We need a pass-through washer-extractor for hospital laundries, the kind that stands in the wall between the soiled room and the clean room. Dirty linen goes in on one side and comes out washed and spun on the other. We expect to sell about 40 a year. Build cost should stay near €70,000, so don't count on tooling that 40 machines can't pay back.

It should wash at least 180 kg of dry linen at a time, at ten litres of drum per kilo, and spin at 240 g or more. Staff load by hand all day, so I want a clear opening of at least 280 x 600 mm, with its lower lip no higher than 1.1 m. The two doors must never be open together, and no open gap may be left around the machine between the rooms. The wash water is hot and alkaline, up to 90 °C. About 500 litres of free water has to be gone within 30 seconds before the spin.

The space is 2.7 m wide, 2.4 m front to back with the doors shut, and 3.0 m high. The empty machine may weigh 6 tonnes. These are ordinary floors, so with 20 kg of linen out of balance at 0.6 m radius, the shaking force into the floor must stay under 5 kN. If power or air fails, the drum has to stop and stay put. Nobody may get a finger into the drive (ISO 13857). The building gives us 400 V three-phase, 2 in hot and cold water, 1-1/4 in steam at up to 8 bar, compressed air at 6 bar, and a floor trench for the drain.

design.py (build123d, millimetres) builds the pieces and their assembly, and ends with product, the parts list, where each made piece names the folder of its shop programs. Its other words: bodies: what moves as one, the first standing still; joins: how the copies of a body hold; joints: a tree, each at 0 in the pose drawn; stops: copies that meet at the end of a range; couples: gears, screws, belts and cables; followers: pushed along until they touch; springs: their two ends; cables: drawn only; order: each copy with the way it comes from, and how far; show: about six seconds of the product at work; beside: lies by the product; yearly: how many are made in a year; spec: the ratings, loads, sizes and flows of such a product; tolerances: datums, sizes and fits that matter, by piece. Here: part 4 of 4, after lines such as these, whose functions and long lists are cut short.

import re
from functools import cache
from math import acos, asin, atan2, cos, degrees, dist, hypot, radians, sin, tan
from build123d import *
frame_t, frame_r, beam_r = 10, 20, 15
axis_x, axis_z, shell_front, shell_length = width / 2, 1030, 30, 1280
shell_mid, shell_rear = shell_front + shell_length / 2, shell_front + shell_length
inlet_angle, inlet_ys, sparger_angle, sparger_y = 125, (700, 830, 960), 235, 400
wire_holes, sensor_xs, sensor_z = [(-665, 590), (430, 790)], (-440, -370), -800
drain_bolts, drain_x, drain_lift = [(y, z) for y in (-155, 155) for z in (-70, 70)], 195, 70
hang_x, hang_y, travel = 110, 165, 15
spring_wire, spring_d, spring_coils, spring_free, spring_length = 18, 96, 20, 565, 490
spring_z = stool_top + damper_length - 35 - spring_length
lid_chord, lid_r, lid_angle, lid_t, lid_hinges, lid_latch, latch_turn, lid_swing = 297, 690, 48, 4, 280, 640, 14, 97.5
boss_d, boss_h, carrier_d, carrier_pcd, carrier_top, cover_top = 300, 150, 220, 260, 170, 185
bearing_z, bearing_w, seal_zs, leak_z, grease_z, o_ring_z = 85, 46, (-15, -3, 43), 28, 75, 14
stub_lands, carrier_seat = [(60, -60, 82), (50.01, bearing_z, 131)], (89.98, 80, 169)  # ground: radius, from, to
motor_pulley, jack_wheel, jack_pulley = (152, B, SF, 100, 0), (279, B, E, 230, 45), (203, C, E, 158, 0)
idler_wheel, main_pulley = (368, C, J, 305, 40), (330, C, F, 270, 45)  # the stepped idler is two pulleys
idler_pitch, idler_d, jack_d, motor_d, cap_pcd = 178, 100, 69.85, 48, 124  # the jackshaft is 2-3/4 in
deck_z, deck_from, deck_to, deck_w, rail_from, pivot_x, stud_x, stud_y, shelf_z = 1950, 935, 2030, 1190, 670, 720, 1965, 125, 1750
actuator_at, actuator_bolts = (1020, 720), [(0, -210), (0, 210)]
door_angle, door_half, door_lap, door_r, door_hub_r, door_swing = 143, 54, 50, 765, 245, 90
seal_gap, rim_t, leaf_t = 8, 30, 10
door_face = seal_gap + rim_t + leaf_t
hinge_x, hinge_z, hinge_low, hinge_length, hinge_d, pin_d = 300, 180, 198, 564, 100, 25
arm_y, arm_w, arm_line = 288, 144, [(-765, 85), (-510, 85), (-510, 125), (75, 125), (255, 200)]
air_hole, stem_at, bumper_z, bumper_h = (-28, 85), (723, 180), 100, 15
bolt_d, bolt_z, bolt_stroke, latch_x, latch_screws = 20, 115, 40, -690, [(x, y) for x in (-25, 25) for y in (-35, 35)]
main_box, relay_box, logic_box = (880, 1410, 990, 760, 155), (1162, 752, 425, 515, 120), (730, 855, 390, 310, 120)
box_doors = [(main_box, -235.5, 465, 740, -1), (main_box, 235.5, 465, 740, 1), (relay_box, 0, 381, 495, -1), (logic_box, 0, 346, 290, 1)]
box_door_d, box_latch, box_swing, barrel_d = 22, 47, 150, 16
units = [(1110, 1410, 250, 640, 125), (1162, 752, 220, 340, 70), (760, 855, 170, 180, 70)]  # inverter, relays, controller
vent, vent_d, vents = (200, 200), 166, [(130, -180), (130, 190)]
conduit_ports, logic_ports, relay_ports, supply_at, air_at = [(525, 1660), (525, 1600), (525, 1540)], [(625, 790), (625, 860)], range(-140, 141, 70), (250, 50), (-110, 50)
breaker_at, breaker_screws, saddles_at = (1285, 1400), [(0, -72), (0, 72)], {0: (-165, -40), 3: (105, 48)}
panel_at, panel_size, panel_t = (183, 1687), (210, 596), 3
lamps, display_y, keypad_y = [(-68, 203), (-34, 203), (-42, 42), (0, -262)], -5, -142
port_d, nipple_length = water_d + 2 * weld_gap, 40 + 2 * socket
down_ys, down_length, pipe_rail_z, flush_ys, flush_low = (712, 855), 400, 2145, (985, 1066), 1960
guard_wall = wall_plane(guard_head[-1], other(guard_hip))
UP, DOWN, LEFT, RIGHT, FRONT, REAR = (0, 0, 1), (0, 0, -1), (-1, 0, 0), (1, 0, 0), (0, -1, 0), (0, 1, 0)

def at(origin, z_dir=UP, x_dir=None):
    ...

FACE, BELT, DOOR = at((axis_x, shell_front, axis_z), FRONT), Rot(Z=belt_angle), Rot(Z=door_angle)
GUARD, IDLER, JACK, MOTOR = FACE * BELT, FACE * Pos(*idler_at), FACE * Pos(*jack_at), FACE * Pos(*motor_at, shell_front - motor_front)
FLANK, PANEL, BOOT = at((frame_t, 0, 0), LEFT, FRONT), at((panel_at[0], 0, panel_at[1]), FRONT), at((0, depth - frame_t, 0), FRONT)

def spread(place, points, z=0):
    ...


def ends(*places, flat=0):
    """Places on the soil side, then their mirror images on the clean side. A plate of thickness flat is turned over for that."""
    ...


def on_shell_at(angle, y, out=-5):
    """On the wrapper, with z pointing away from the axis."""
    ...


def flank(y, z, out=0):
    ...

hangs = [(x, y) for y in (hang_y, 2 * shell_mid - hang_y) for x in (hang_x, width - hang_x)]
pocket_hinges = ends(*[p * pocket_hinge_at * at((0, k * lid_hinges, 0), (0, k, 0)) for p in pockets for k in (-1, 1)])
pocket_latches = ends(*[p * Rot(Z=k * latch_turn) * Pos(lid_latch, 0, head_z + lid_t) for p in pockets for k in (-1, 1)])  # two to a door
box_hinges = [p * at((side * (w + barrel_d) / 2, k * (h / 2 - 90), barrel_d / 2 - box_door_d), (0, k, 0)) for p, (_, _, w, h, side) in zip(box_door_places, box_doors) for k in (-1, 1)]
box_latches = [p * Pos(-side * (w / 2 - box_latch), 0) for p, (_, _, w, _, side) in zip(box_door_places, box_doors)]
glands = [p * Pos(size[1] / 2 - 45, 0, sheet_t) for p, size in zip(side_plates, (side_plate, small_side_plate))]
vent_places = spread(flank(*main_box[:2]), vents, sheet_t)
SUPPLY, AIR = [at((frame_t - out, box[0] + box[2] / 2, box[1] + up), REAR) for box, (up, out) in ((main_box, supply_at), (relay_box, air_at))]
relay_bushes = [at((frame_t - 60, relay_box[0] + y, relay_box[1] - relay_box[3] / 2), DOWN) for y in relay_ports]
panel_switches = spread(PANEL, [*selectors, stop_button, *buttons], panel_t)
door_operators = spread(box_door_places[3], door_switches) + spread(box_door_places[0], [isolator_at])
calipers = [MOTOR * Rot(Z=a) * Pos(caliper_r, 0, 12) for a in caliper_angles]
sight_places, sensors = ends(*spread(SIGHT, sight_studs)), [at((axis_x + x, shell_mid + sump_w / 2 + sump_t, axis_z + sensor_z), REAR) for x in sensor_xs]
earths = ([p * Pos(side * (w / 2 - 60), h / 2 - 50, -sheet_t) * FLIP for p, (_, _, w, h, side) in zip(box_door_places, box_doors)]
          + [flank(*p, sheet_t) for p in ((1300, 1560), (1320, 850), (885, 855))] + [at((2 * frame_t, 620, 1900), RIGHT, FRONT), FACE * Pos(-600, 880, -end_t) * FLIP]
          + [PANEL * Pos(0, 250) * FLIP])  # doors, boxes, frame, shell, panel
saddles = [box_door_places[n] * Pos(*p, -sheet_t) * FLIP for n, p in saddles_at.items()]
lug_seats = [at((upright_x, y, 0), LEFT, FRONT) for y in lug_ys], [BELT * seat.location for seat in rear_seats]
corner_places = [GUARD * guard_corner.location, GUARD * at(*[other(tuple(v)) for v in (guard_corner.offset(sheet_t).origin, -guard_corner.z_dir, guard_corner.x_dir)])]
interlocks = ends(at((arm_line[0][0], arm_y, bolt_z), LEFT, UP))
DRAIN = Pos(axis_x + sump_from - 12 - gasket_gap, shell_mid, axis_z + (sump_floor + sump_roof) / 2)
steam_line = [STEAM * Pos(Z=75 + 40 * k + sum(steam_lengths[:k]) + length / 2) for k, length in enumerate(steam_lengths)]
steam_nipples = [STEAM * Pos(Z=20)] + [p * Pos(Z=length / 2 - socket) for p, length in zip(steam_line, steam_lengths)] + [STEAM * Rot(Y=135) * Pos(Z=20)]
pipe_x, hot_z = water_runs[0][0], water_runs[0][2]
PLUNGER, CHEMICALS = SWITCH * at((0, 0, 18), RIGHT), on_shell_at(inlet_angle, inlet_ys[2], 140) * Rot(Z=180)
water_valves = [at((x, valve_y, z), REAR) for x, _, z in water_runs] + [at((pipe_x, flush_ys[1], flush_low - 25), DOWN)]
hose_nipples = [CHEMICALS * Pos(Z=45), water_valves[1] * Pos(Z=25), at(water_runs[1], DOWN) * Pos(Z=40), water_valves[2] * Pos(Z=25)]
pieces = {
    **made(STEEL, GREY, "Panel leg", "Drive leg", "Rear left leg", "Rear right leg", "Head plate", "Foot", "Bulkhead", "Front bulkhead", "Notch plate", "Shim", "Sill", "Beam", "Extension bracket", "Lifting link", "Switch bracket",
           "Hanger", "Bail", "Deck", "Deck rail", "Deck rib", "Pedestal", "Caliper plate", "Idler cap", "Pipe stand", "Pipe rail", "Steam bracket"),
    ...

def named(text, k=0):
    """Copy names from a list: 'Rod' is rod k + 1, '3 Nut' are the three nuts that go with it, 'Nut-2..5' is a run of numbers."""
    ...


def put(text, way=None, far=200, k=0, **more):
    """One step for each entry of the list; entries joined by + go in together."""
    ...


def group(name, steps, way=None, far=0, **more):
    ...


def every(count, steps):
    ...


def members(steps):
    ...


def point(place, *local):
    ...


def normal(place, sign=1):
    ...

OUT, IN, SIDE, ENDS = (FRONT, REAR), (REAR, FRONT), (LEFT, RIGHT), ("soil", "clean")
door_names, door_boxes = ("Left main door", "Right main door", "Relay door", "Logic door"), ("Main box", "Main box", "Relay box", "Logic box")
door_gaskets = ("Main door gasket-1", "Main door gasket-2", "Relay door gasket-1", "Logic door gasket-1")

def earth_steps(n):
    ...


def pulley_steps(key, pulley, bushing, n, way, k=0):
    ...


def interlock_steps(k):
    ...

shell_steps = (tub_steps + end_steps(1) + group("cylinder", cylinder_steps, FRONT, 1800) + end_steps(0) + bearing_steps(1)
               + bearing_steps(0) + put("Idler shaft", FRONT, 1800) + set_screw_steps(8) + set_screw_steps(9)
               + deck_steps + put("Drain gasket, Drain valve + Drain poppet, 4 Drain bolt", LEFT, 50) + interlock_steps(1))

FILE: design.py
def rod_steps(n):
    return (group(f"suspension {n + 1}", put("Hanger rod", k=n) + put(f"Damper cap, Rod nut-{4 * n + 2}, Spring, Damper piston, Rod nut-{4 * n + 1}", DOWN, 650, n)
                  + put(f"Rod nut-{4 * n + 3}", UP, 180), UP, 650)
            + put(f"Damper bolt-{2 * n + 1}", FRONT, 30) + put(f"Damper bolt-{2 * n + 2}", REAR, 30))


def beam_nuts(k):
    return f"Leg nut-{4 * k + 4} + Leg nut-{4 * k + 12} + Top nut-{k + 1} + Top nut-{k + 3}"


def sill_nuts(k):
    return f"Leg nut-{4 * k + 1}..{4 * k + 3} + Leg nut-{4 * k + 9}..{4 * k + 11}"


def beam_steps(k):
    stands = put("Pipe stand, Pipe rail", RIGHT) + earth_steps(7) if k == 0 else []
    nuts = put(beam_nuts(k), SIDE[1 - k], 30) + every(2, lambda end: put("2 Top nut", IN[end], 30, 2 + k + 2 * end))
    return group(f"beam {k + 1}", put("Beam", k=k) + nuts + put(f"Hanger-{k + 1} + Hanger-{k + 3}", UP) + stands, UP, 700)

frame_steps = (every(4, rod_steps) + every(2, beam_steps) + put("Rod nut-4 + Rod nut-8 + Rod nut-12 + Rod nut-16", UP, 150) + group(
    "rear frame", put("Head plate-2") + put("Rear left leg", LEFT) + put("Rear right leg", RIGHT) + put("Foot-3..4", DOWN) + put("Bulkhead-1, 2 Notch plate", REAR, 50) + put("2 Extension bracket, Buffer-3..4", UP, 60)
    + put("Boot, 9 Boot washer, 9 Boot screw, 2 Sill", FRONT, 100) + every(2, lambda k: put(sill_nuts(k), SIDE[1 - k], 30)), REAR, 1500) + group(
    "front frame", put("Head plate-1") + put("Panel leg", LEFT) + put("Drive leg", RIGHT) + put("Foot-1..2", DOWN) + put("Front bulkhead", REAR, 100) + put("Buffer-1..2", UP, 60), FRONT, 750)
    + every(2, lambda k: put("Lifting link", SIDE[k], 50, k) + put(f"Top bolt-{4 * k + 5}..{4 * k + 8}", OUT[k], 70))
    + every(4, lambda n: put("4 Leg bolt + Top bolt", SIDE[n % 2], 70, n))
    + group("switch bracket", put("Switch bracket") + put("5 Switch bracket nut", RIGHT, 30) + put("Excursion switch + Excursion plunger, 2 Excursion switch screw", REAR, 60)
            + put("2 Excursion switch washer, 2 Excursion switch nut", FRONT, 20), path=[[0, 20, 700], [-400, 0, 0]]) + put("5 Switch bracket bolt", LEFT, 50) + put("Skirt, 6 Skirt screw", RIGHT, 30)
    + put("Bail nut", UP, 70) + group("bail", put("Bail plate") + put("Bail", UP, 30), UP, 50) + put("Shim", LEFT, 100))

drive_steps = (interlock_steps(0) + pulley_steps("Jack key-1", "Jack pulley", "Jack bushing", 2, FRONT, 1) + pulley_steps("Idler key-1", "Idler wheel", "Idler bushing", 3, FRONT)
               + put("Second belt", in_place="wound") + every(2, lambda k: pulley_steps(f"Main key-{k + 1}", f"Main pulley-{k + 1}", "Main bushing", 4 + k, OUT[k], k)
               + put(f"Idler key-{k + 2}", RIGHT, 20) + put("Idler pulley, Idler cap, 3 Idler cap screw + Idler end screw", OUT[k], 180, k) + put("Final belt", k=k, in_place="wound")))

wall_normal = normal(GUARD * guard_wall.location)

guard_steps = (group(
    "soil guard", put("Guard face") + put("Lower guard wall, Guard head-1, Upper guard wall, Guard tail", REAR, 300)
    + every(2, lambda k: put("Guard corner", normal(corner_places[k], 1 - 2 * k), 30, k))
    + put("Hatch, Head mesh, Tail mesh, Upright guard, Upright mesh", FRONT, 300) + put("Small mesh, Long mesh", wall_normal, 30) + put("Head cloth + Tail cloth + Upright cloth", REAR, 30)
    + put("Small cloth + Long cloth + 2 Guard nut", normal(GUARD * guard_wall.location, -1), 30), FRONT, 500)
    + put("2 Guard bolt", wall_normal, 30) + put("Lug screw-1..2", LEFT, 20)
    + group("clean guard", put("Rear guard") + put("Guard head-2, Rear guard tail", FRONT, 300), REAR, 300)
    + every(2, lambda k: put("2 Lug screw", normal(ends(lug_seats[1][2 * k])[1]), 20, k + 1)))
hood_steps = put("Left hood wall + Right hood wall, 4 Hood bolt", FRONT, 30) + group("hood cover", put("Hood cover") + put("Hood mesh", FRONT, 30) + put("Hood cloth", REAR, 30), FRONT, 250) + put("6 Hood screw", FRONT, 30)


def door_steps(k):
    weldment = (put("Door leaf", k=k) + put("Door rim", IN[k], 50, k) + put("2 Arm cheek, Arm face, Lower rib", OUT[k], 200, k) + put("Hinge tube", RIGHT, 100, k)
                + put("Door web", UP, 450, k) + put("Upper rib", OUT[k], 100, k) + put("Stop collar", UP, 130, k))
    return (group(ENDS[k] + " door", weldment + put(f"Hinge bush-{2 * k + 1}", DOWN, 60) + put(f"Hinge bush-{2 * k + 2} + Hose bush-{k + 1}", UP, 60) + put("Door seal", IN[k], 30, k), OUT[k], 400)
            + put("Latch cylinder + Latch plunger", k=k, path=[[50, 0, 0], [0, 100 * OUT[k][1], 0]]) + put("4 Latch screw", OUT[k], 80, k))


def pin_steps(k):
    return put("Hinge pin", UP, 640, k) + put("2 Pin set screw", OUT[k], 50, k)


door_fittings = ("Placard-1, 2 Nameplate, Isolator, Plate screw-1..4 + Plate screw-9..16", "Ring nut-9"), ("Placard-2, Plate screw-5..8", ""), ("", ""), ("Selector-3..4", "Ring nut-7..8")


def box_door_steps(n):
    outside, inside = door_fittings[n]
    saddle = put("Cable saddle", RIGHT, 40, list(saddles_at).index(n)) if n in saddles_at else []
    steps = (put(door_names[n]) + put(door_gaskets[n], RIGHT, 40) + saddle + earth_steps(n) + put("Box latch + Box handle", LEFT, 50, n) + put("Box latch nut, Box cam", RIGHT, 40, n)
             + (put(outside, LEFT, 50) if outside else []) + (put(inside, RIGHT, 40) if inside else []))
    return group(door_names[n].lower(), steps, path=[[0, -14 * box_doors[n][4], 0], [-100, 0, 0]]) + put("2 Box hinge pin + 2 Box hinge cap", LEFT, 50, n)


def box_steps(k, box, unit, fittings):
    return group(box.lower(), put(box) + earth_steps(4 + k) + put(f"{box} face", LEFT, 30) + fittings, LEFT, 100) + put("4 Box screw", LEFT, 20, k) + put(unit, LEFT, 200) + put("2 Unit screw", LEFT, 30, k)


def gland_steps(k, plate_name):
    return put(f"{plate_name}-1, Plate screw-{4 * k + 17}..{4 * k + 20}, Conduit gland", FRONT, 40, k) + put(f"Ring nut-{k + 10}", path=[[0, 100, 0], [-200, 0, 0]])


main_box_fittings = (gland_steps(0, "Gland plate") + put("Supply gland", REAR, 40) + put("Supply gland nut", path=[[0, -100, 0], [-200, 0, 0]])
                     + put("3 Cable bush, Filter fan + Outlet filter + Breaker, 8 Vent screw + 2 Breaker screw", LEFT, 200))
panel_steps = (put("Control panel") + put("Panel earth boss, Earth lug-10, Earth screw-10", REAR, 20) + put("Keypad + Display, Selector-1..2 + Stop button + 3 Push button + 4 Lamp", FRONT, 50)
               + put("4 Keypad screw + Ring nut-1..6 + 4 Lamp nut", REAR, 40))
control_steps = (box_steps(1, "Relay box", "Relay unit", put("Cable bush-6..10", DOWN, 20) + put("Air coupling", REAR, 40) + put("Ring nut-12", path=[[0, -100, 0], [-200, 0, 0]])) + box_door_steps(2)
                 + box_steps(2, "Logic box", "Controller", gland_steps(1, "Small gland plate") + put("Cable bush-4..5", LEFT, 200)) + box_door_steps(3)
                 + box_steps(0, "Main box", "Inverter", main_box_fittings) + box_door_steps(0) + box_door_steps(1) + put("2 Plug", FRONT, 30) + put("Drip cover, 3 Cover screw", LEFT, 250)
                 + group("panel", panel_steps, FRONT, 60) + put("8 Panel screw", FRONT, 20))

steam_chain = named("Steam coupling, Steam nipple-7, Steam elbow, Steam nipple-1, Steam union-1, Steam nipple-2, Steam valve, Steam nipple-3, Steam union-2, Steam nipple-4, Steam strainer, "
                    "Steam nipple-5, Steam union-3, Steam nipple-6")
pipe_steps = (put("Hot run + Cold run", FRONT, 150) + put("Water elbow + Water tee", FRONT, 30) + put("Hot riser + Cold riser, 2 Water union", UP, 30) + put("2 Water valve, Spout-1 + Hose nipple-2", REAR, 30)
              + put("2 Down pipe", DOWN, 320) + put("Spout-2", RIGHT, 50)
              + group("flush", put("Flush pipe") + put("Vacuum breaker", UP, 30) + put("Flush hose, Hose clip-2, Hose clip-1, Hose tail", DOWN, 380), UP, 200)
              + put("Water valve-3, Hose nipple-3..4", DOWN, 30)
              + group("steam", put("Steam bracket") + put(", ".join(steam_chain[5:1:-1]), FRONT, 80) + put("Steam nipple-7, Steam coupling", normal(steam_nipples[-1]), 30)
                      + put(", ".join(steam_chain[6:]), REAR, 30), LEFT, 100) + put("2 Steam bracket screw", LEFT, 20))

order = shell_steps + frame_steps + drive_steps + guard_steps + every(2, lambda k: door_steps(k) + pin_steps(k)) + hood_steps + control_steps + pipe_steps



def joined(how, host, text, k=0):
    return [[named(host, k)[0], name, how] for name in named(text, k)]


def welds(k=0, **seams):
    return [join for host, text in seams.items() for join in joined("weld", host.replace("_", " "), text, k)]


def end_joins(k):
    bearing = ("Floating", "Bearing")[k]
    return (welds(k, Head_plate=("Panel leg-1, Drive leg-1", "Rear left leg-1, Rear right leg-1")[k], Sill=sill_nuts(k),
                  Beam=f"Hanger-{k + 1}, Hanger-{k + 3}, {beam_nuts(k)}, Top nut-{2 * k + 5}..{2 * k + 6}, Top nut-{2 * k + 9}..{2 * k + 10}",
                  Stub_shaft="Hub tube-1", Deck_rail="Deck-1", Deck_rib="Deck-1", Pedestal="Deck-1",
                  Lower_end_plate=f"Upper end plate, Bearing boss, Gusset, Keeper, 2 Stool, Take-up lug, Sight pad, Hinge bracket-{2 * k + 1}, "
                  + ("Guard lug-1, Guard bracket, Guard back", "Guard lug-3..6")[k], Bearing_boss=("Guard back-1", "Rear guard back-1")[k],
                  Upper_end_plate=f"Door stop, Stud shelf, Hinge bracket-{2 * k + 2}" + ", Guard lug-2, Earth boss-9" * (1 - k), Gusset="Bearing boss",
                  Door_leaf="Door rim, 2 Arm cheek, Door web, Lower rib, Upper rib", Arm_face="2 Arm cheek", Hinge_tube="2 Arm cheek, Door web, Stop collar", Door_web="Upper rib")
            + joined("glue", "Door rim", "Door seal", k) + joined("glue", "Hinge tube", "2 Hinge bush", k)
            + joined("press", "Bearing carrier", f"Shaft seal, 2 Bath seal, Carrier O-ring, {bearing} outer ring-1", k) + joined("press", "Stub shaft", f"{bearing} inner ring-1", k)
            + joined("press", "Bearing cover", "Cover seal", k) + joined("press", f"Arm cheek-{2 * k + 2}", "Hose bush", k)
            + joined("press", "Upper end plate", f"Cable bush-{2 * k + 11}..{2 * k + 12}", k))


def chain(names):
    return [[a, b, "weld"] for a, b in zip(names, names[1:])]


joins = (every(2, end_joins) + [[leg_name, foot, "weld"] for leg_name, foot in zip(named("Panel leg, Drive leg, Rear left leg, Rear right leg"), named("4 Foot"))]
         + every(4, lambda n: welds(n, Stool="Shoe, Damper tube") + joined("weld", door_names[n] + "-1", "2 Box hinge cap, Earth boss", n) + joined("glue", door_names[n] + "-1", door_gaskets[n]) + joined("weld", door_boxes[n] + " face-1", "2 Box hinge pin", n))
         + every(3, lambda k: welds(k, Partition=f"Hub tube-1, Drum skin, Drum skin-{(k + 1) % 3 + 1}", Drum_skin=f"Drum head, Drum head-{k + 4}"))
         + every(6, lambda n: welds(n, Drum_head=f"Hub tube-1, Partition-{n % 3 + 1}, Pocket ledge, 2 Pocket hinge pin", Pocket_door="2 Pocket hinge cap"))
         + welds(Rear_left_leg="Extension bracket-1, Bulkhead-1, Notch plate-1", Rear_right_leg="Extension bracket-2, Bulkhead-1, Notch plate-2", Bail="Bail plate",
                 Switch_bracket="5 Switch bracket nut", Sump="Sump roof, Sump flange, 2 Sensor socket", Sump_roof="Sump flange", Deck="Take-up lug-3..4", Rear_guard_back="Guard lug-3..6",
                 Drain_wrapper="Inlet wrapper, Plain wrapper, 4 Lower flange, Steam nipple-8, Sump, Sump roof", Inlet_wrapper="Plain wrapper, Upper flange-2, Upper flange-4, 3 Inlet stub, Vent pipe, Striker",
                 Plain_wrapper="Upper flange-1, Upper flange-3", Guard_face="Guard head, Lower guard wall, Upper guard wall, Guard tail, 2 Guard corner, Hatch, Head mesh, Tail mesh",
                 Lower_guard_wall="Small mesh, Long mesh, 2 Guard nut", Upright_guard="Upper guard wall, Upright mesh", Rear_guard="Guard head-2, Rear guard tail", Hood_cover="Hood mesh",
                 Main_box="Main box face, Earth boss-5", Relay_box="Relay box face, Earth boss-6", Logic_box="Logic box face, Earth boss-7", Beam="Pipe stand, Pipe rail, Earth boss-8",
                 Pipe_stand="Hot run, Cold run", Pipe_rail="2 Down pipe, Flush pipe", Water_tee="Hose nipple-3", Steam_bracket="Steam nipple-2",
                 Control_panel="Panel earth boss", Left_main_door="Cable saddle-1", Logic_door="Cable saddle-2")
         + [[f"{name} mesh-1", f"{name} cloth-1", "weld"] for name in ("Head", "Tail", "Small", "Long", "Upright", "Hood")]
         + chain(named("Water union-1, Hot riser, Water elbow-1, Hot run, Water valve-1, Spout-1, Down pipe-1")) + chain(named("Water union-2, Cold riser, Water tee, Cold run, Water valve-2, Hose nipple-2"))
         + joined("weld", "Front bulkhead", "Foot-1..2") + chain(named("Spout-2, Down pipe-2")) + chain(named("Hose nipple-4, Water valve-3, Flush pipe, Vacuum breaker"))
         + chain(named("Inlet stub-3, Chemical inlet, Hose nipple-1")) + chain(steam_chain)
         + joined("press", "Flush hose", "Hose tail, Vacuum breaker") + joined("clamp", "Flush hose", "2 Hose clip")
         + joined("press", "Main box", "Plug-1, 3 Cable bush") + joined("press", "Logic box", "Plug-2, Cable bush-4..5") + joined("press", "Relay box", "Cable bush-6..10"))


# What moves

bodies = {"rotor": named("Motor shaft, 2 Motor key, Brake disc, Disc set screw, Motor pulley, Motor bushing, 3 Motor bushing screw, Set screw-1"),
          "jackshaft": named("Jackshaft, 2 Jack key, 2 Pillow block ring, Jack wheel, Jack pulley, 2 Jack bushing, 6 Jack bushing screw, Set screw-2..3, Set screw-7..8"),
          "idler": named("Idler shaft, 3 Idler key, 2 Flange unit ring, Idler wheel, Idler bushing, 3 Idler bushing screw, Set screw-4, Set screw-9..10, "
                         "2 Idler pulley, 2 Idler cap, 6 Idler cap screw, 2 Idler end screw"),
          "cylinder": named("Hub tube, 2 Stub shaft, 3 Partition, 3 Drum skin, 6 Drum head, 6 Pocket ledge, 12 Pocket hinge pin, Floating inner ring, Bearing inner ring, 2 Lock nut, "
                            "2 Main key, 2 Main pulley, 2 Main bushing, 6 Main bushing screw, Set screw-5..6"),
          "poppet": named("Drain poppet"), "excursion plunger": named("Excursion plunger"),
          **{f"pocket door {n + 1}": named("Pocket door, 2 Pocket hinge cap, 2 Pocket latch, 2 Pocket latch nut", n) for n in range(6)},
          **{f"pocket handle {n + 1}": named("Pocket handle, Pocket cam", n) for n in range(12)},
          **{ENDS[k] + " door": [name for name in members(door_steps(k)) if "plunger" not in name] for k in range(2)},
          **{ENDS[k] + " plunger": named("Latch plunger", k) for k in range(2)},
          **{door_names[n].lower(): [name for name in members(box_door_steps(n)) if name not in named("Box handle, Box cam, 2 Box hinge pin", n)] for n in range(4)},
          **{f"box handle {n + 1}": named("Box handle, Box cam", n) for n in range(4)}}
on_shell = members(shell_steps + drive_steps + guard_steps + every(2, pin_steps)) + named("4 Damper cap, 8 Damper bolt")
bodies = {"frame": named("Panel leg"), "shell": [name for name in on_shell if name not in sum(bodies.values(), [])], **bodies}
ratio = jack_wheel[0] / motor_pulley[0] * idler_wheel[0] / jack_pulley[0] * main_pulley[0] / idler_pitch


def joint(name, on, moves, place, limits=None, kind="hinge", sign=1, **more):
    return {"name": name, "type": kind, "on": on, "moves": moves, "at": point(place), "axis": normal(place, sign), **({"range": limits} if limits else {}), **more}


def end_joints(k):
    end, hinge = ENDS[k], ends(at((hinge_x, hinge_low, hinge_z), REAR))[k]
    return [joint(end + " bolt", end + " door", end + " plunger", ends(at((latch_x, arm_y, bolt_z), RIGHT))[k], [0, bolt_stroke], "slide"),
            joint(end + " door", "shell", end + " door", hinge, [0, door_swing], sign=1 - 2 * k, after={end + " bolt": bolt_stroke}, holds_by="hand")]


def pocket_joints(n):
    """A shut handle points outward, so that the spin holds it shut."""
    door, latches, end = f"pocket door {n + 1}", {k: f"pocket handle {k + 1}" for k in (2 * n, 2 * n + 1)}, ENDS[n // 3]
    free = {end + " bolt": bolt_stroke, end + " door": door_swing, "motor": -120 * (n % 3) * ratio}
    return [*[joint(latch, door, latch, pocket_latches[k], [0, 90], sign=-1, holds_by=named("Pocket latch, Pocket handle", k)) for k, latch in latches.items()],
            joint(door, "cylinder", door, pocket_hinges[2 * n + n // 3], [0, lid_swing], after={**free, **{latch: 90 for latch in latches.values()}}, holds_by="hand")]


def box_joints(n):
    door, latch, side = door_names[n].lower(), f"box handle {n + 1}", box_doors[n][4]
    return [joint(latch, door, latch, box_latches[n], [0, 90], sign=side, holds_by=named("Box latch, Box handle", n)),
            joint(door, "frame", door, box_hinges[2 * n + 1], [0, box_swing], sign=side, after={latch: 90}, holds_by="hand")]


joints = [joint("suspension", "frame", "shell", Pos(axis_x, shell_mid, axis_z), [-travel, travel], "slide", holds_by="load"),
          joint("motor", "shell", "rotor", MOTOR), joint("jackshaft", "shell", "jackshaft", JACK), joint("idler", "shell", "idler", IDLER), joint("cylinder", "shell", "cylinder", FACE),
          joint("drain", "shell", "poppet", DRAIN * Pos(-drain_x, 0), [0, drain_lift], "slide", holds_by=named("Drain valve, Drain poppet")),
          joint("excursion", "frame", "excursion plunger", PLUNGER, [0, 6], "slide", -1), *every(2, end_joints), *every(6, pocket_joints), *every(4, box_joints)]
stops = ([{"joint": "suspension", "at": -travel, "between": named("Shoe, Buffer")}, {"joint": "suspension", "at": travel, "between": named("Stool, Hanger rod")}]
         + [{"joint": ENDS[k] + " door", "at": door_swing, "between": named("Stop collar, Door bumper", k)} for k in range(2)]
         + [{"joint": f"pocket door {n + 1}", "at": lid_swing, "between": [f"Pocket door-{n + 1}", f"Lower end plate-{n // 3 + 1}"]} for n in range(6)])
couples = [{"follows": "jackshaft", "drive": "motor", "between": named("Jack wheel, Motor pulley"), "belt": "First belt-1", "ratio": motor_pulley[0] / jack_wheel[0]},
           {"follows": "idler", "drive": "jackshaft", "between": named("Idler wheel, Jack pulley"), "belt": "Second belt-1", "ratio": jack_pulley[0] / idler_wheel[0]},
           {"follows": "cylinder", "drive": "idler", "between": named("Main pulley, Idler pulley"), "belt": "Final belt-1", "ratio": idler_pitch / main_pulley[0]}]  # the clean side's belts share the load



def cable(d, finish, **runs):
    """A smooth run through points on one body after another."""
    stations = [(body.replace("_", " "), Vector(p)) for body, points in runs.items() for p in points]
    heading = lambda k: (stations[min(k + 1, len(stations) - 1)][1] - stations[max(k - 1, 0)][1]).normalized()
    return {"d": d, "finish": finish, "through": [[body, tuple(p), tuple(round(v, 3) for v in heading(k))] for k, (body, p) in enumerate(stations)]}


def lead(place, z, more=40):
    """The end of a run, and a point straight out from it."""
    return [point(place, 0, 0, z), point(place, 0, 0, z + more)]


def through_saddle(n, x):
    """Upward through the saddle on a box door."""
    return sorted((point(saddles[n], x, y, 15) for y in (-20, 0, 20)), key=lambda p: p[2])


def mirrored(k, *points):
    return [(x, 2 * shell_mid - y if k else y, z) for x, y, z in points]


def door_hoses(k):
    """Air for the latch cylinder and for the seal, through the end plate and along the inside of the arm."""
    x, z = axis_x + wire_holes[1][0], axis_z + wire_holes[1][1]
    ends_at = [point(FACE, latch_x, arm_y, arm_line[0][1] - out) for out in (0, 10, 18)], [point(FACE * DOOR, *stem_at, out) for out in (seal_gap, door_face, door_face + 10)]
    return [cable(6, HOSE, frame=[*relay_runs[0], (60, 1000, 420), (180, 900, 700), (200, 800, 1400)],
                  shell=mirrored(k, (650, 120, 1760), (1100, 110, 1850), (1400, 110, 1810), (x + n, 90, z), (x + n, 22, z), (1490 + n, 22, 1650), (1470 + n, 22, 1300), (1460 + n, 0, 1230),
                                 (1440 + n, -215, 1250), (1385 + n, -232, 1330)),
                  **{ENDS[k] + "_door": mirrored(k, (1290, -215, 1490 + n), (1224, -120, 1560 + n), (1142, -62, 1515 + n), (1075 - n, -55, 1410), (1075 - n, -55, 1360), (900, -40, 1318),
                                                 (540, -38, 1318), *end[::-1])}) for n, end in zip((0, 7), ends_at)]


CONDUIT, HOSE, EARTH = "#6b6d6e rubber", "black rubber", "#7c9c2c rubber"
inverter_front, inverter_back, controller_front = units[0][0] - units[0][2] / 2, units[0][0] + units[0][2] / 2, units[2][0] - units[2][2] / 2
breaker_line, breaker_load, breaker_fuses = lead(flank(*breaker_at, 35) * at((0, -65, 0), FRONT), 0), lead(flank(*breaker_at, 35) * at((0, 65, 0), REAR), 0), lead(flank(*breaker_at), 72, 25)
over_inverter = [(-90, 1260, 1740), (-70, 1110, 1760), (-50, 960, 1740)]
ports = [[(-50, y + 90, z), (-25, y, z), (50, y, z)] for y, z in conduit_ports]
relay_runs = [[(frame_t - 60, relay_box[0] + 0.7 * y, units[1][1] - units[1][3] / 2), *lead(place, -15, 55)] for y, place in zip(relay_ports, relay_bushes)]
logic_runs = [[(70, *p), (-15, *p), (-35, controller_front, p[1])] for p in logic_ports]
isolator_back, keypad_back, display_back = lead(door_operators[2], -32, -25), *[lead(PANEL * Pos(0, y), panel_t, -60)[::-1] for y in (keypad_y, display_y)]
switch_tops = [lead(at(Vector(point(place, 0, 0, 18)) + (0, 0, 35)), 0) for place in interlocks]
lugs = [[point(place, 24, 0, 13), point(place, 34, 0, 30)] for place in earths]
inlets = [lead(place, z, 60)[::-1] for place, z in (*[(on_shell_at(inlet_angle, y), 100) for y in inlet_ys[:2]], (hose_nipples[0], nipple_length), (on_shell_at(sparger_angle, sparger_y), nipple_length))]
cables = [
    cable(26, HOSE, frame=[(-20, 1980, 2240), (-20, 1690, 2300), (-20, 1290, 2370), (-20, 1230, 2220), (-20, 1385, 2010), (-30, 1500, 1780), *lead(SUPPLY, 40)[::-1], *lead(SUPPLY, -32, -20),
                           (-110, 1320, 1480)], left_main_door=(isolator_back + through_saddle(0, -11))[::-1]),  # supply, three phases and earth
    cable(20, HOSE, left_main_door=isolator_back + through_saddle(0, 14), frame=[(-115, 1275, 1430), (-90, 1335, 1400), (-80, 1335, 1290), *breaker_line[::-1]]),
    cable(20, HOSE, frame=[*breaker_load, (-60, inverter_back, 1520)]),
    cable(6, HOSE, frame=[*breaker_fuses, *over_inverter, (-40, 900, 1300), point(vent_places[0], -vent_d / 2 - 5, 0, 48)]),

    cable(8, EARTH, frame=[*lead(SUPPLY, -32, -20), *lugs[4][::-1]]),
    cable(8, EARTH, frame=[*lugs[4], (-60, inverter_back, 1600)]),
    cable(8, EARTH, frame=[*lugs[4], *over_inverter, *ports[2], (70, 540, 1800), *lugs[7][::-1]]),
    cable(8, EARTH, frame=[*lugs[7], (200, 520, 1930)], shell=[(400, 200, 1950), *lugs[8][::-1]]),
    cable(4, EARTH, frame=[*lugs[7], (120, 400, 1770), (220, 100, 1900), *lugs[9][::-1]]),
    cable(4, EARTH, frame=[*lugs[7], (90, 580, 1750), (110, 650, 1200), *logic_runs[1][:2], (-100, 660, 855), (-100, 855, 855), *lugs[6][::-1]]),
    cable(4, EARTH, frame=[*lugs[7], (90, 590, 1750), (100, 950, 1100), (60, 1050, 440), (0, 1200, 420), *relay_runs[4][:0:-1], *lugs[5][::-1]]),
    *[cable(4, EARTH, frame=[*lugs[box], point(earths[box], 34, 0, box_doors[n][0][4] - 22)], **{door_names[n].lower(): lugs[n][::-1]}) for n, box in enumerate((4, 4, 5, 6))],
    cable(30, CONDUIT, frame=[(-50, inverter_front, 1660), *ports[0], (80, 500, 1350), (70, 400, 1210), (70, 315, 1420), (80, 330, 1900), (210, 340, 2080), (380, 480, 2270)],
          shell=[(1000, 640, 2350), (1215, 640, 2350)]),  # inverter to motor
    cable(22, CONDUIT, frame=[*breaker_fuses, *over_inverter, *ports[1], (125, 500, 1330), (130, 600, 950), *logic_runs[0]]),  # feed to the controller
    cable(10, HOSE, frame=[*logic_runs[0][::-1], (70, 980, 520), (15, 1090, 415), *relay_runs[2][::-1]]),  # controller to relays

    cable(22, CONDUIT, frame=[(-50, inverter_front, 1540), *ports[2], (60, 450, 1400), (60, 620, 1200), (70, 1020, 500), (15, 1130, 415), *relay_runs[3][::-1]]),  # speed and direction
    cable(12, HOSE, frame=[*lead(AIR, -32, -20), (-40, units[1][0] + units[1][2] / 2, 640)]),  # air supply, 6 bar
    cable(24, CONDUIT, frame=[*relay_runs[2], (30, 1100, 400), (100, 900, 520), (130, 470, 1200), (130, 390, 1420), (135, 400, 1900)],
          shell=[(800, 600, 2080), (actuator_at[0] - 45, 640, 2000)]),  # air that frees the brake
    *[cable(8, HOSE, shell=[*lead(at((*actuator_at, deck_z + 53), REAR), 170, 30), (940, 800, 2130), (950, 400, 2160), *lead(place * at((0, 0, 39), RIGHT), 16)[::-1]])
      for place in calipers],  # brake fluid
    *[cable(16, CONDUIT, frame=[*relay_runs[1], (30, 1050, 400), (60, 800, 560), (55 + k, 400, 1350), (60 + k, 360, 1700), (230, 470, 2050), *lead(place * Rot(Y=90), 130, 45)[::-1]])
      for k, place in zip((0, 20), water_valves)],  # pilot air to the water valves
    cable(8, HOSE, frame=[*relay_runs[0], (60, 1040, 420), (200, 1120, 1200), *lead(water_valves[2] * Rot(Y=90), 130, 45)[::-1]]),
    cable(8, HOSE, frame=[*relay_runs[0], *lead(steam_line[1] * Rot(Z=180) * Rot(Y=50), 105, 15)[::-1]]),
    *[cable(16, CONDUIT, frame=[*relay_runs[4], (-20, 1320 + k, 380), (-15, 1290 + k, 215 - k), (-5, 1090, 175 - k)], shell=[(200, 1000, 250), (380, 820, 420), point(DRAIN, -drain_x, 45, 170 - k)])
      for k in (0, 20)],  # air to open and shut the drain
    *door_hoses(0), *door_hoses(1),
    cable(22, CONDUIT, frame=[(-40, inverter_front, 1715), *lead(glands[0], -32, -30)[::-1], *lead(glands[0], 34), (20, 240, 1725), (150, 235, 1650), *keypad_back]),
    cable(22, CONDUIT, frame=[(-40, controller_front, 888), *lead(glands[1], 34), (-30, 340, 1000), (15, 260, 1050), (150, 240, 1300), *display_back]),
    *[cable(4, HOSE, frame=[*lead(place, -32, -20), *display_back]) for place in panel_switches + spread(PANEL, lamps, panel_t)],
    *[cable(4, HOSE, logic_door=lead(place, -32, -20) + through_saddle(1, -15), frame=[(-80, 610, 945), (-50, 640, 830), (-50, controller_front, 830)]) for place in door_operators[:2]],
    *[cable(12, HOSE, shell=[*switch_tops[k], *mirrored(k, (345, -35, 1470), (410, -25, 1580), *lead(FACE * Pos(*wire_holes[0]), 12, -70))], frame=[*way, *logic_runs[1]])
      for k, way in enumerate(([(250, 200, 1700), (180, 330, 1500), (150, 600, 1000)], [(250, 1150, 1600), (190, 1000, 1200), (150, 700, 900)]))],  # door interlocks
    cable(8, HOSE, frame=[(150, 578, 715), (115, 590, 735), *logic_runs[1]]),  # excursion switch
    *[cable(6, HOSE, shell=[*lead(place, 103), (450, 960, 420)], frame=[(200, 800, 700), *logic_runs[1]]) for place in sensors],
    cable(56, HOSE, frame=[*lead(steam_nipples[-1], 185), (-95, 490, 130), (-50, 342, 120), (60, 280, 185)], shell=[(300, 330, 130), *inlets[-1]]),  # steam
    *[cable(72, HOSE, frame=lead(at((pipe_x, y, z), DOWN), 0, 60) + [(230, y, 1820)], shell=[(380, y, high), *inlet])
      for y, z, high, inlet in zip((*down_ys, flush_ys[0]), (hot_z - down_length, hot_z - down_length, flush_low), (1880, 1880, 1990), inlets)],  # hot, cold and flush water
    cable(72, HOSE, frame=[*lead(hose_nipples[1], nipple_length), (290, 800, 2270), *lead(at((pipe_x, down_ys[1], hot_z), RIGHT), 82)[::-1]]),
    cable(72, HOSE, frame=[*lead(hose_nipples[2], nipple_length), (260, 560, 1800), (260, 850, 1640), (120, 1050, 1680), *lead(hose_nipples[3], nipple_length)[::-1]]),  # cold water to the flush valve
]

product = {
    "name": "Pass-through washer-extractor", "yearly": 40, "pieces": pieces, "bodies": bodies, "joins": joins, "joints": joints, "stops": stops, "couples": couples, "order": order,
    "springs": [{"copy": f"Spring-{n + 1}", "from": ["frame", [*p, spring_z]], "to": ["shell", [*p, spring_z + spring_length]]} for n, p in enumerate(hangs)],
    "followers": [{"joint": "excursion", "between": named("Excursion plunger, Striker"), "toward": -1}], "cables": cables, "beside": ["Shim-1"],
    "show": [{"move": move, "seconds": seconds} for move, seconds in (
        ({"soil bolt": bolt_stroke}, 0.2), ({"soil door": door_swing}, 0.9), ({"pocket handle 1": 90, "pocket handle 2": 90}, 0.2), ({"pocket door 1": lid_swing}, 0.7), ({"pocket door 1": 0}, 0.7),
        ({"pocket handle 1": 0, "pocket handle 2": 0}, 0.2), ({"soil door": 0}, 0.9), ({"soil bolt": 0}, 0.2), ({"motor": round(360 * ratio), "suspension": -5}, 2), ({"drain": drain_lift, "suspension": 0}, 0.3))],
    "tolerances": {  # the seats of the main bearings: 100 m5 and 180 P7
        "Stub shaft": {"general": "ISO 2768-mK", "datums": [[54, 0, bearing_z], [stub_lands[1][0], 0, bearing_z + 20]],
                       "features": [{"at": [stub_lands[1][0], 0, bearing_z + 20], "size": [-0.007, 0.008], "ra": 0.4}]},
        "Bearing carrier": {"general": "ISO 2768-mK", "datums": [[120, 0, boss_h], [109.95, 0, 100]], "features": [{"at": [carrier_seat[0], 0, bearing_z + 20], "size": [-0.028, 0.012], "ra": 0.4}]}},
    "spec": {"volts": 400, "rpm": 3450, "watts": 30000,  # the motor's speed in the spin, at 560 rpm of the cylinder
             "loads": [{"joint": "motor", "newton_metres": 195}, {"on": "Drum skin-2", "newtons": 7000}, {"on": "Door rim-1", "newtons": 7000, "way": FRONT}, {"in": "Steam nipple-4", "bar": 8}],
             "flows": [{"of": "water", "bar": 0.1, "in": point(DRAIN, -50, 0, 10), "out": point(DRAIN, -drain_x, 0, -95), "open": {"drain": drain_lift}, "shut": {"drain": 0}, "bore": 140}]},
}
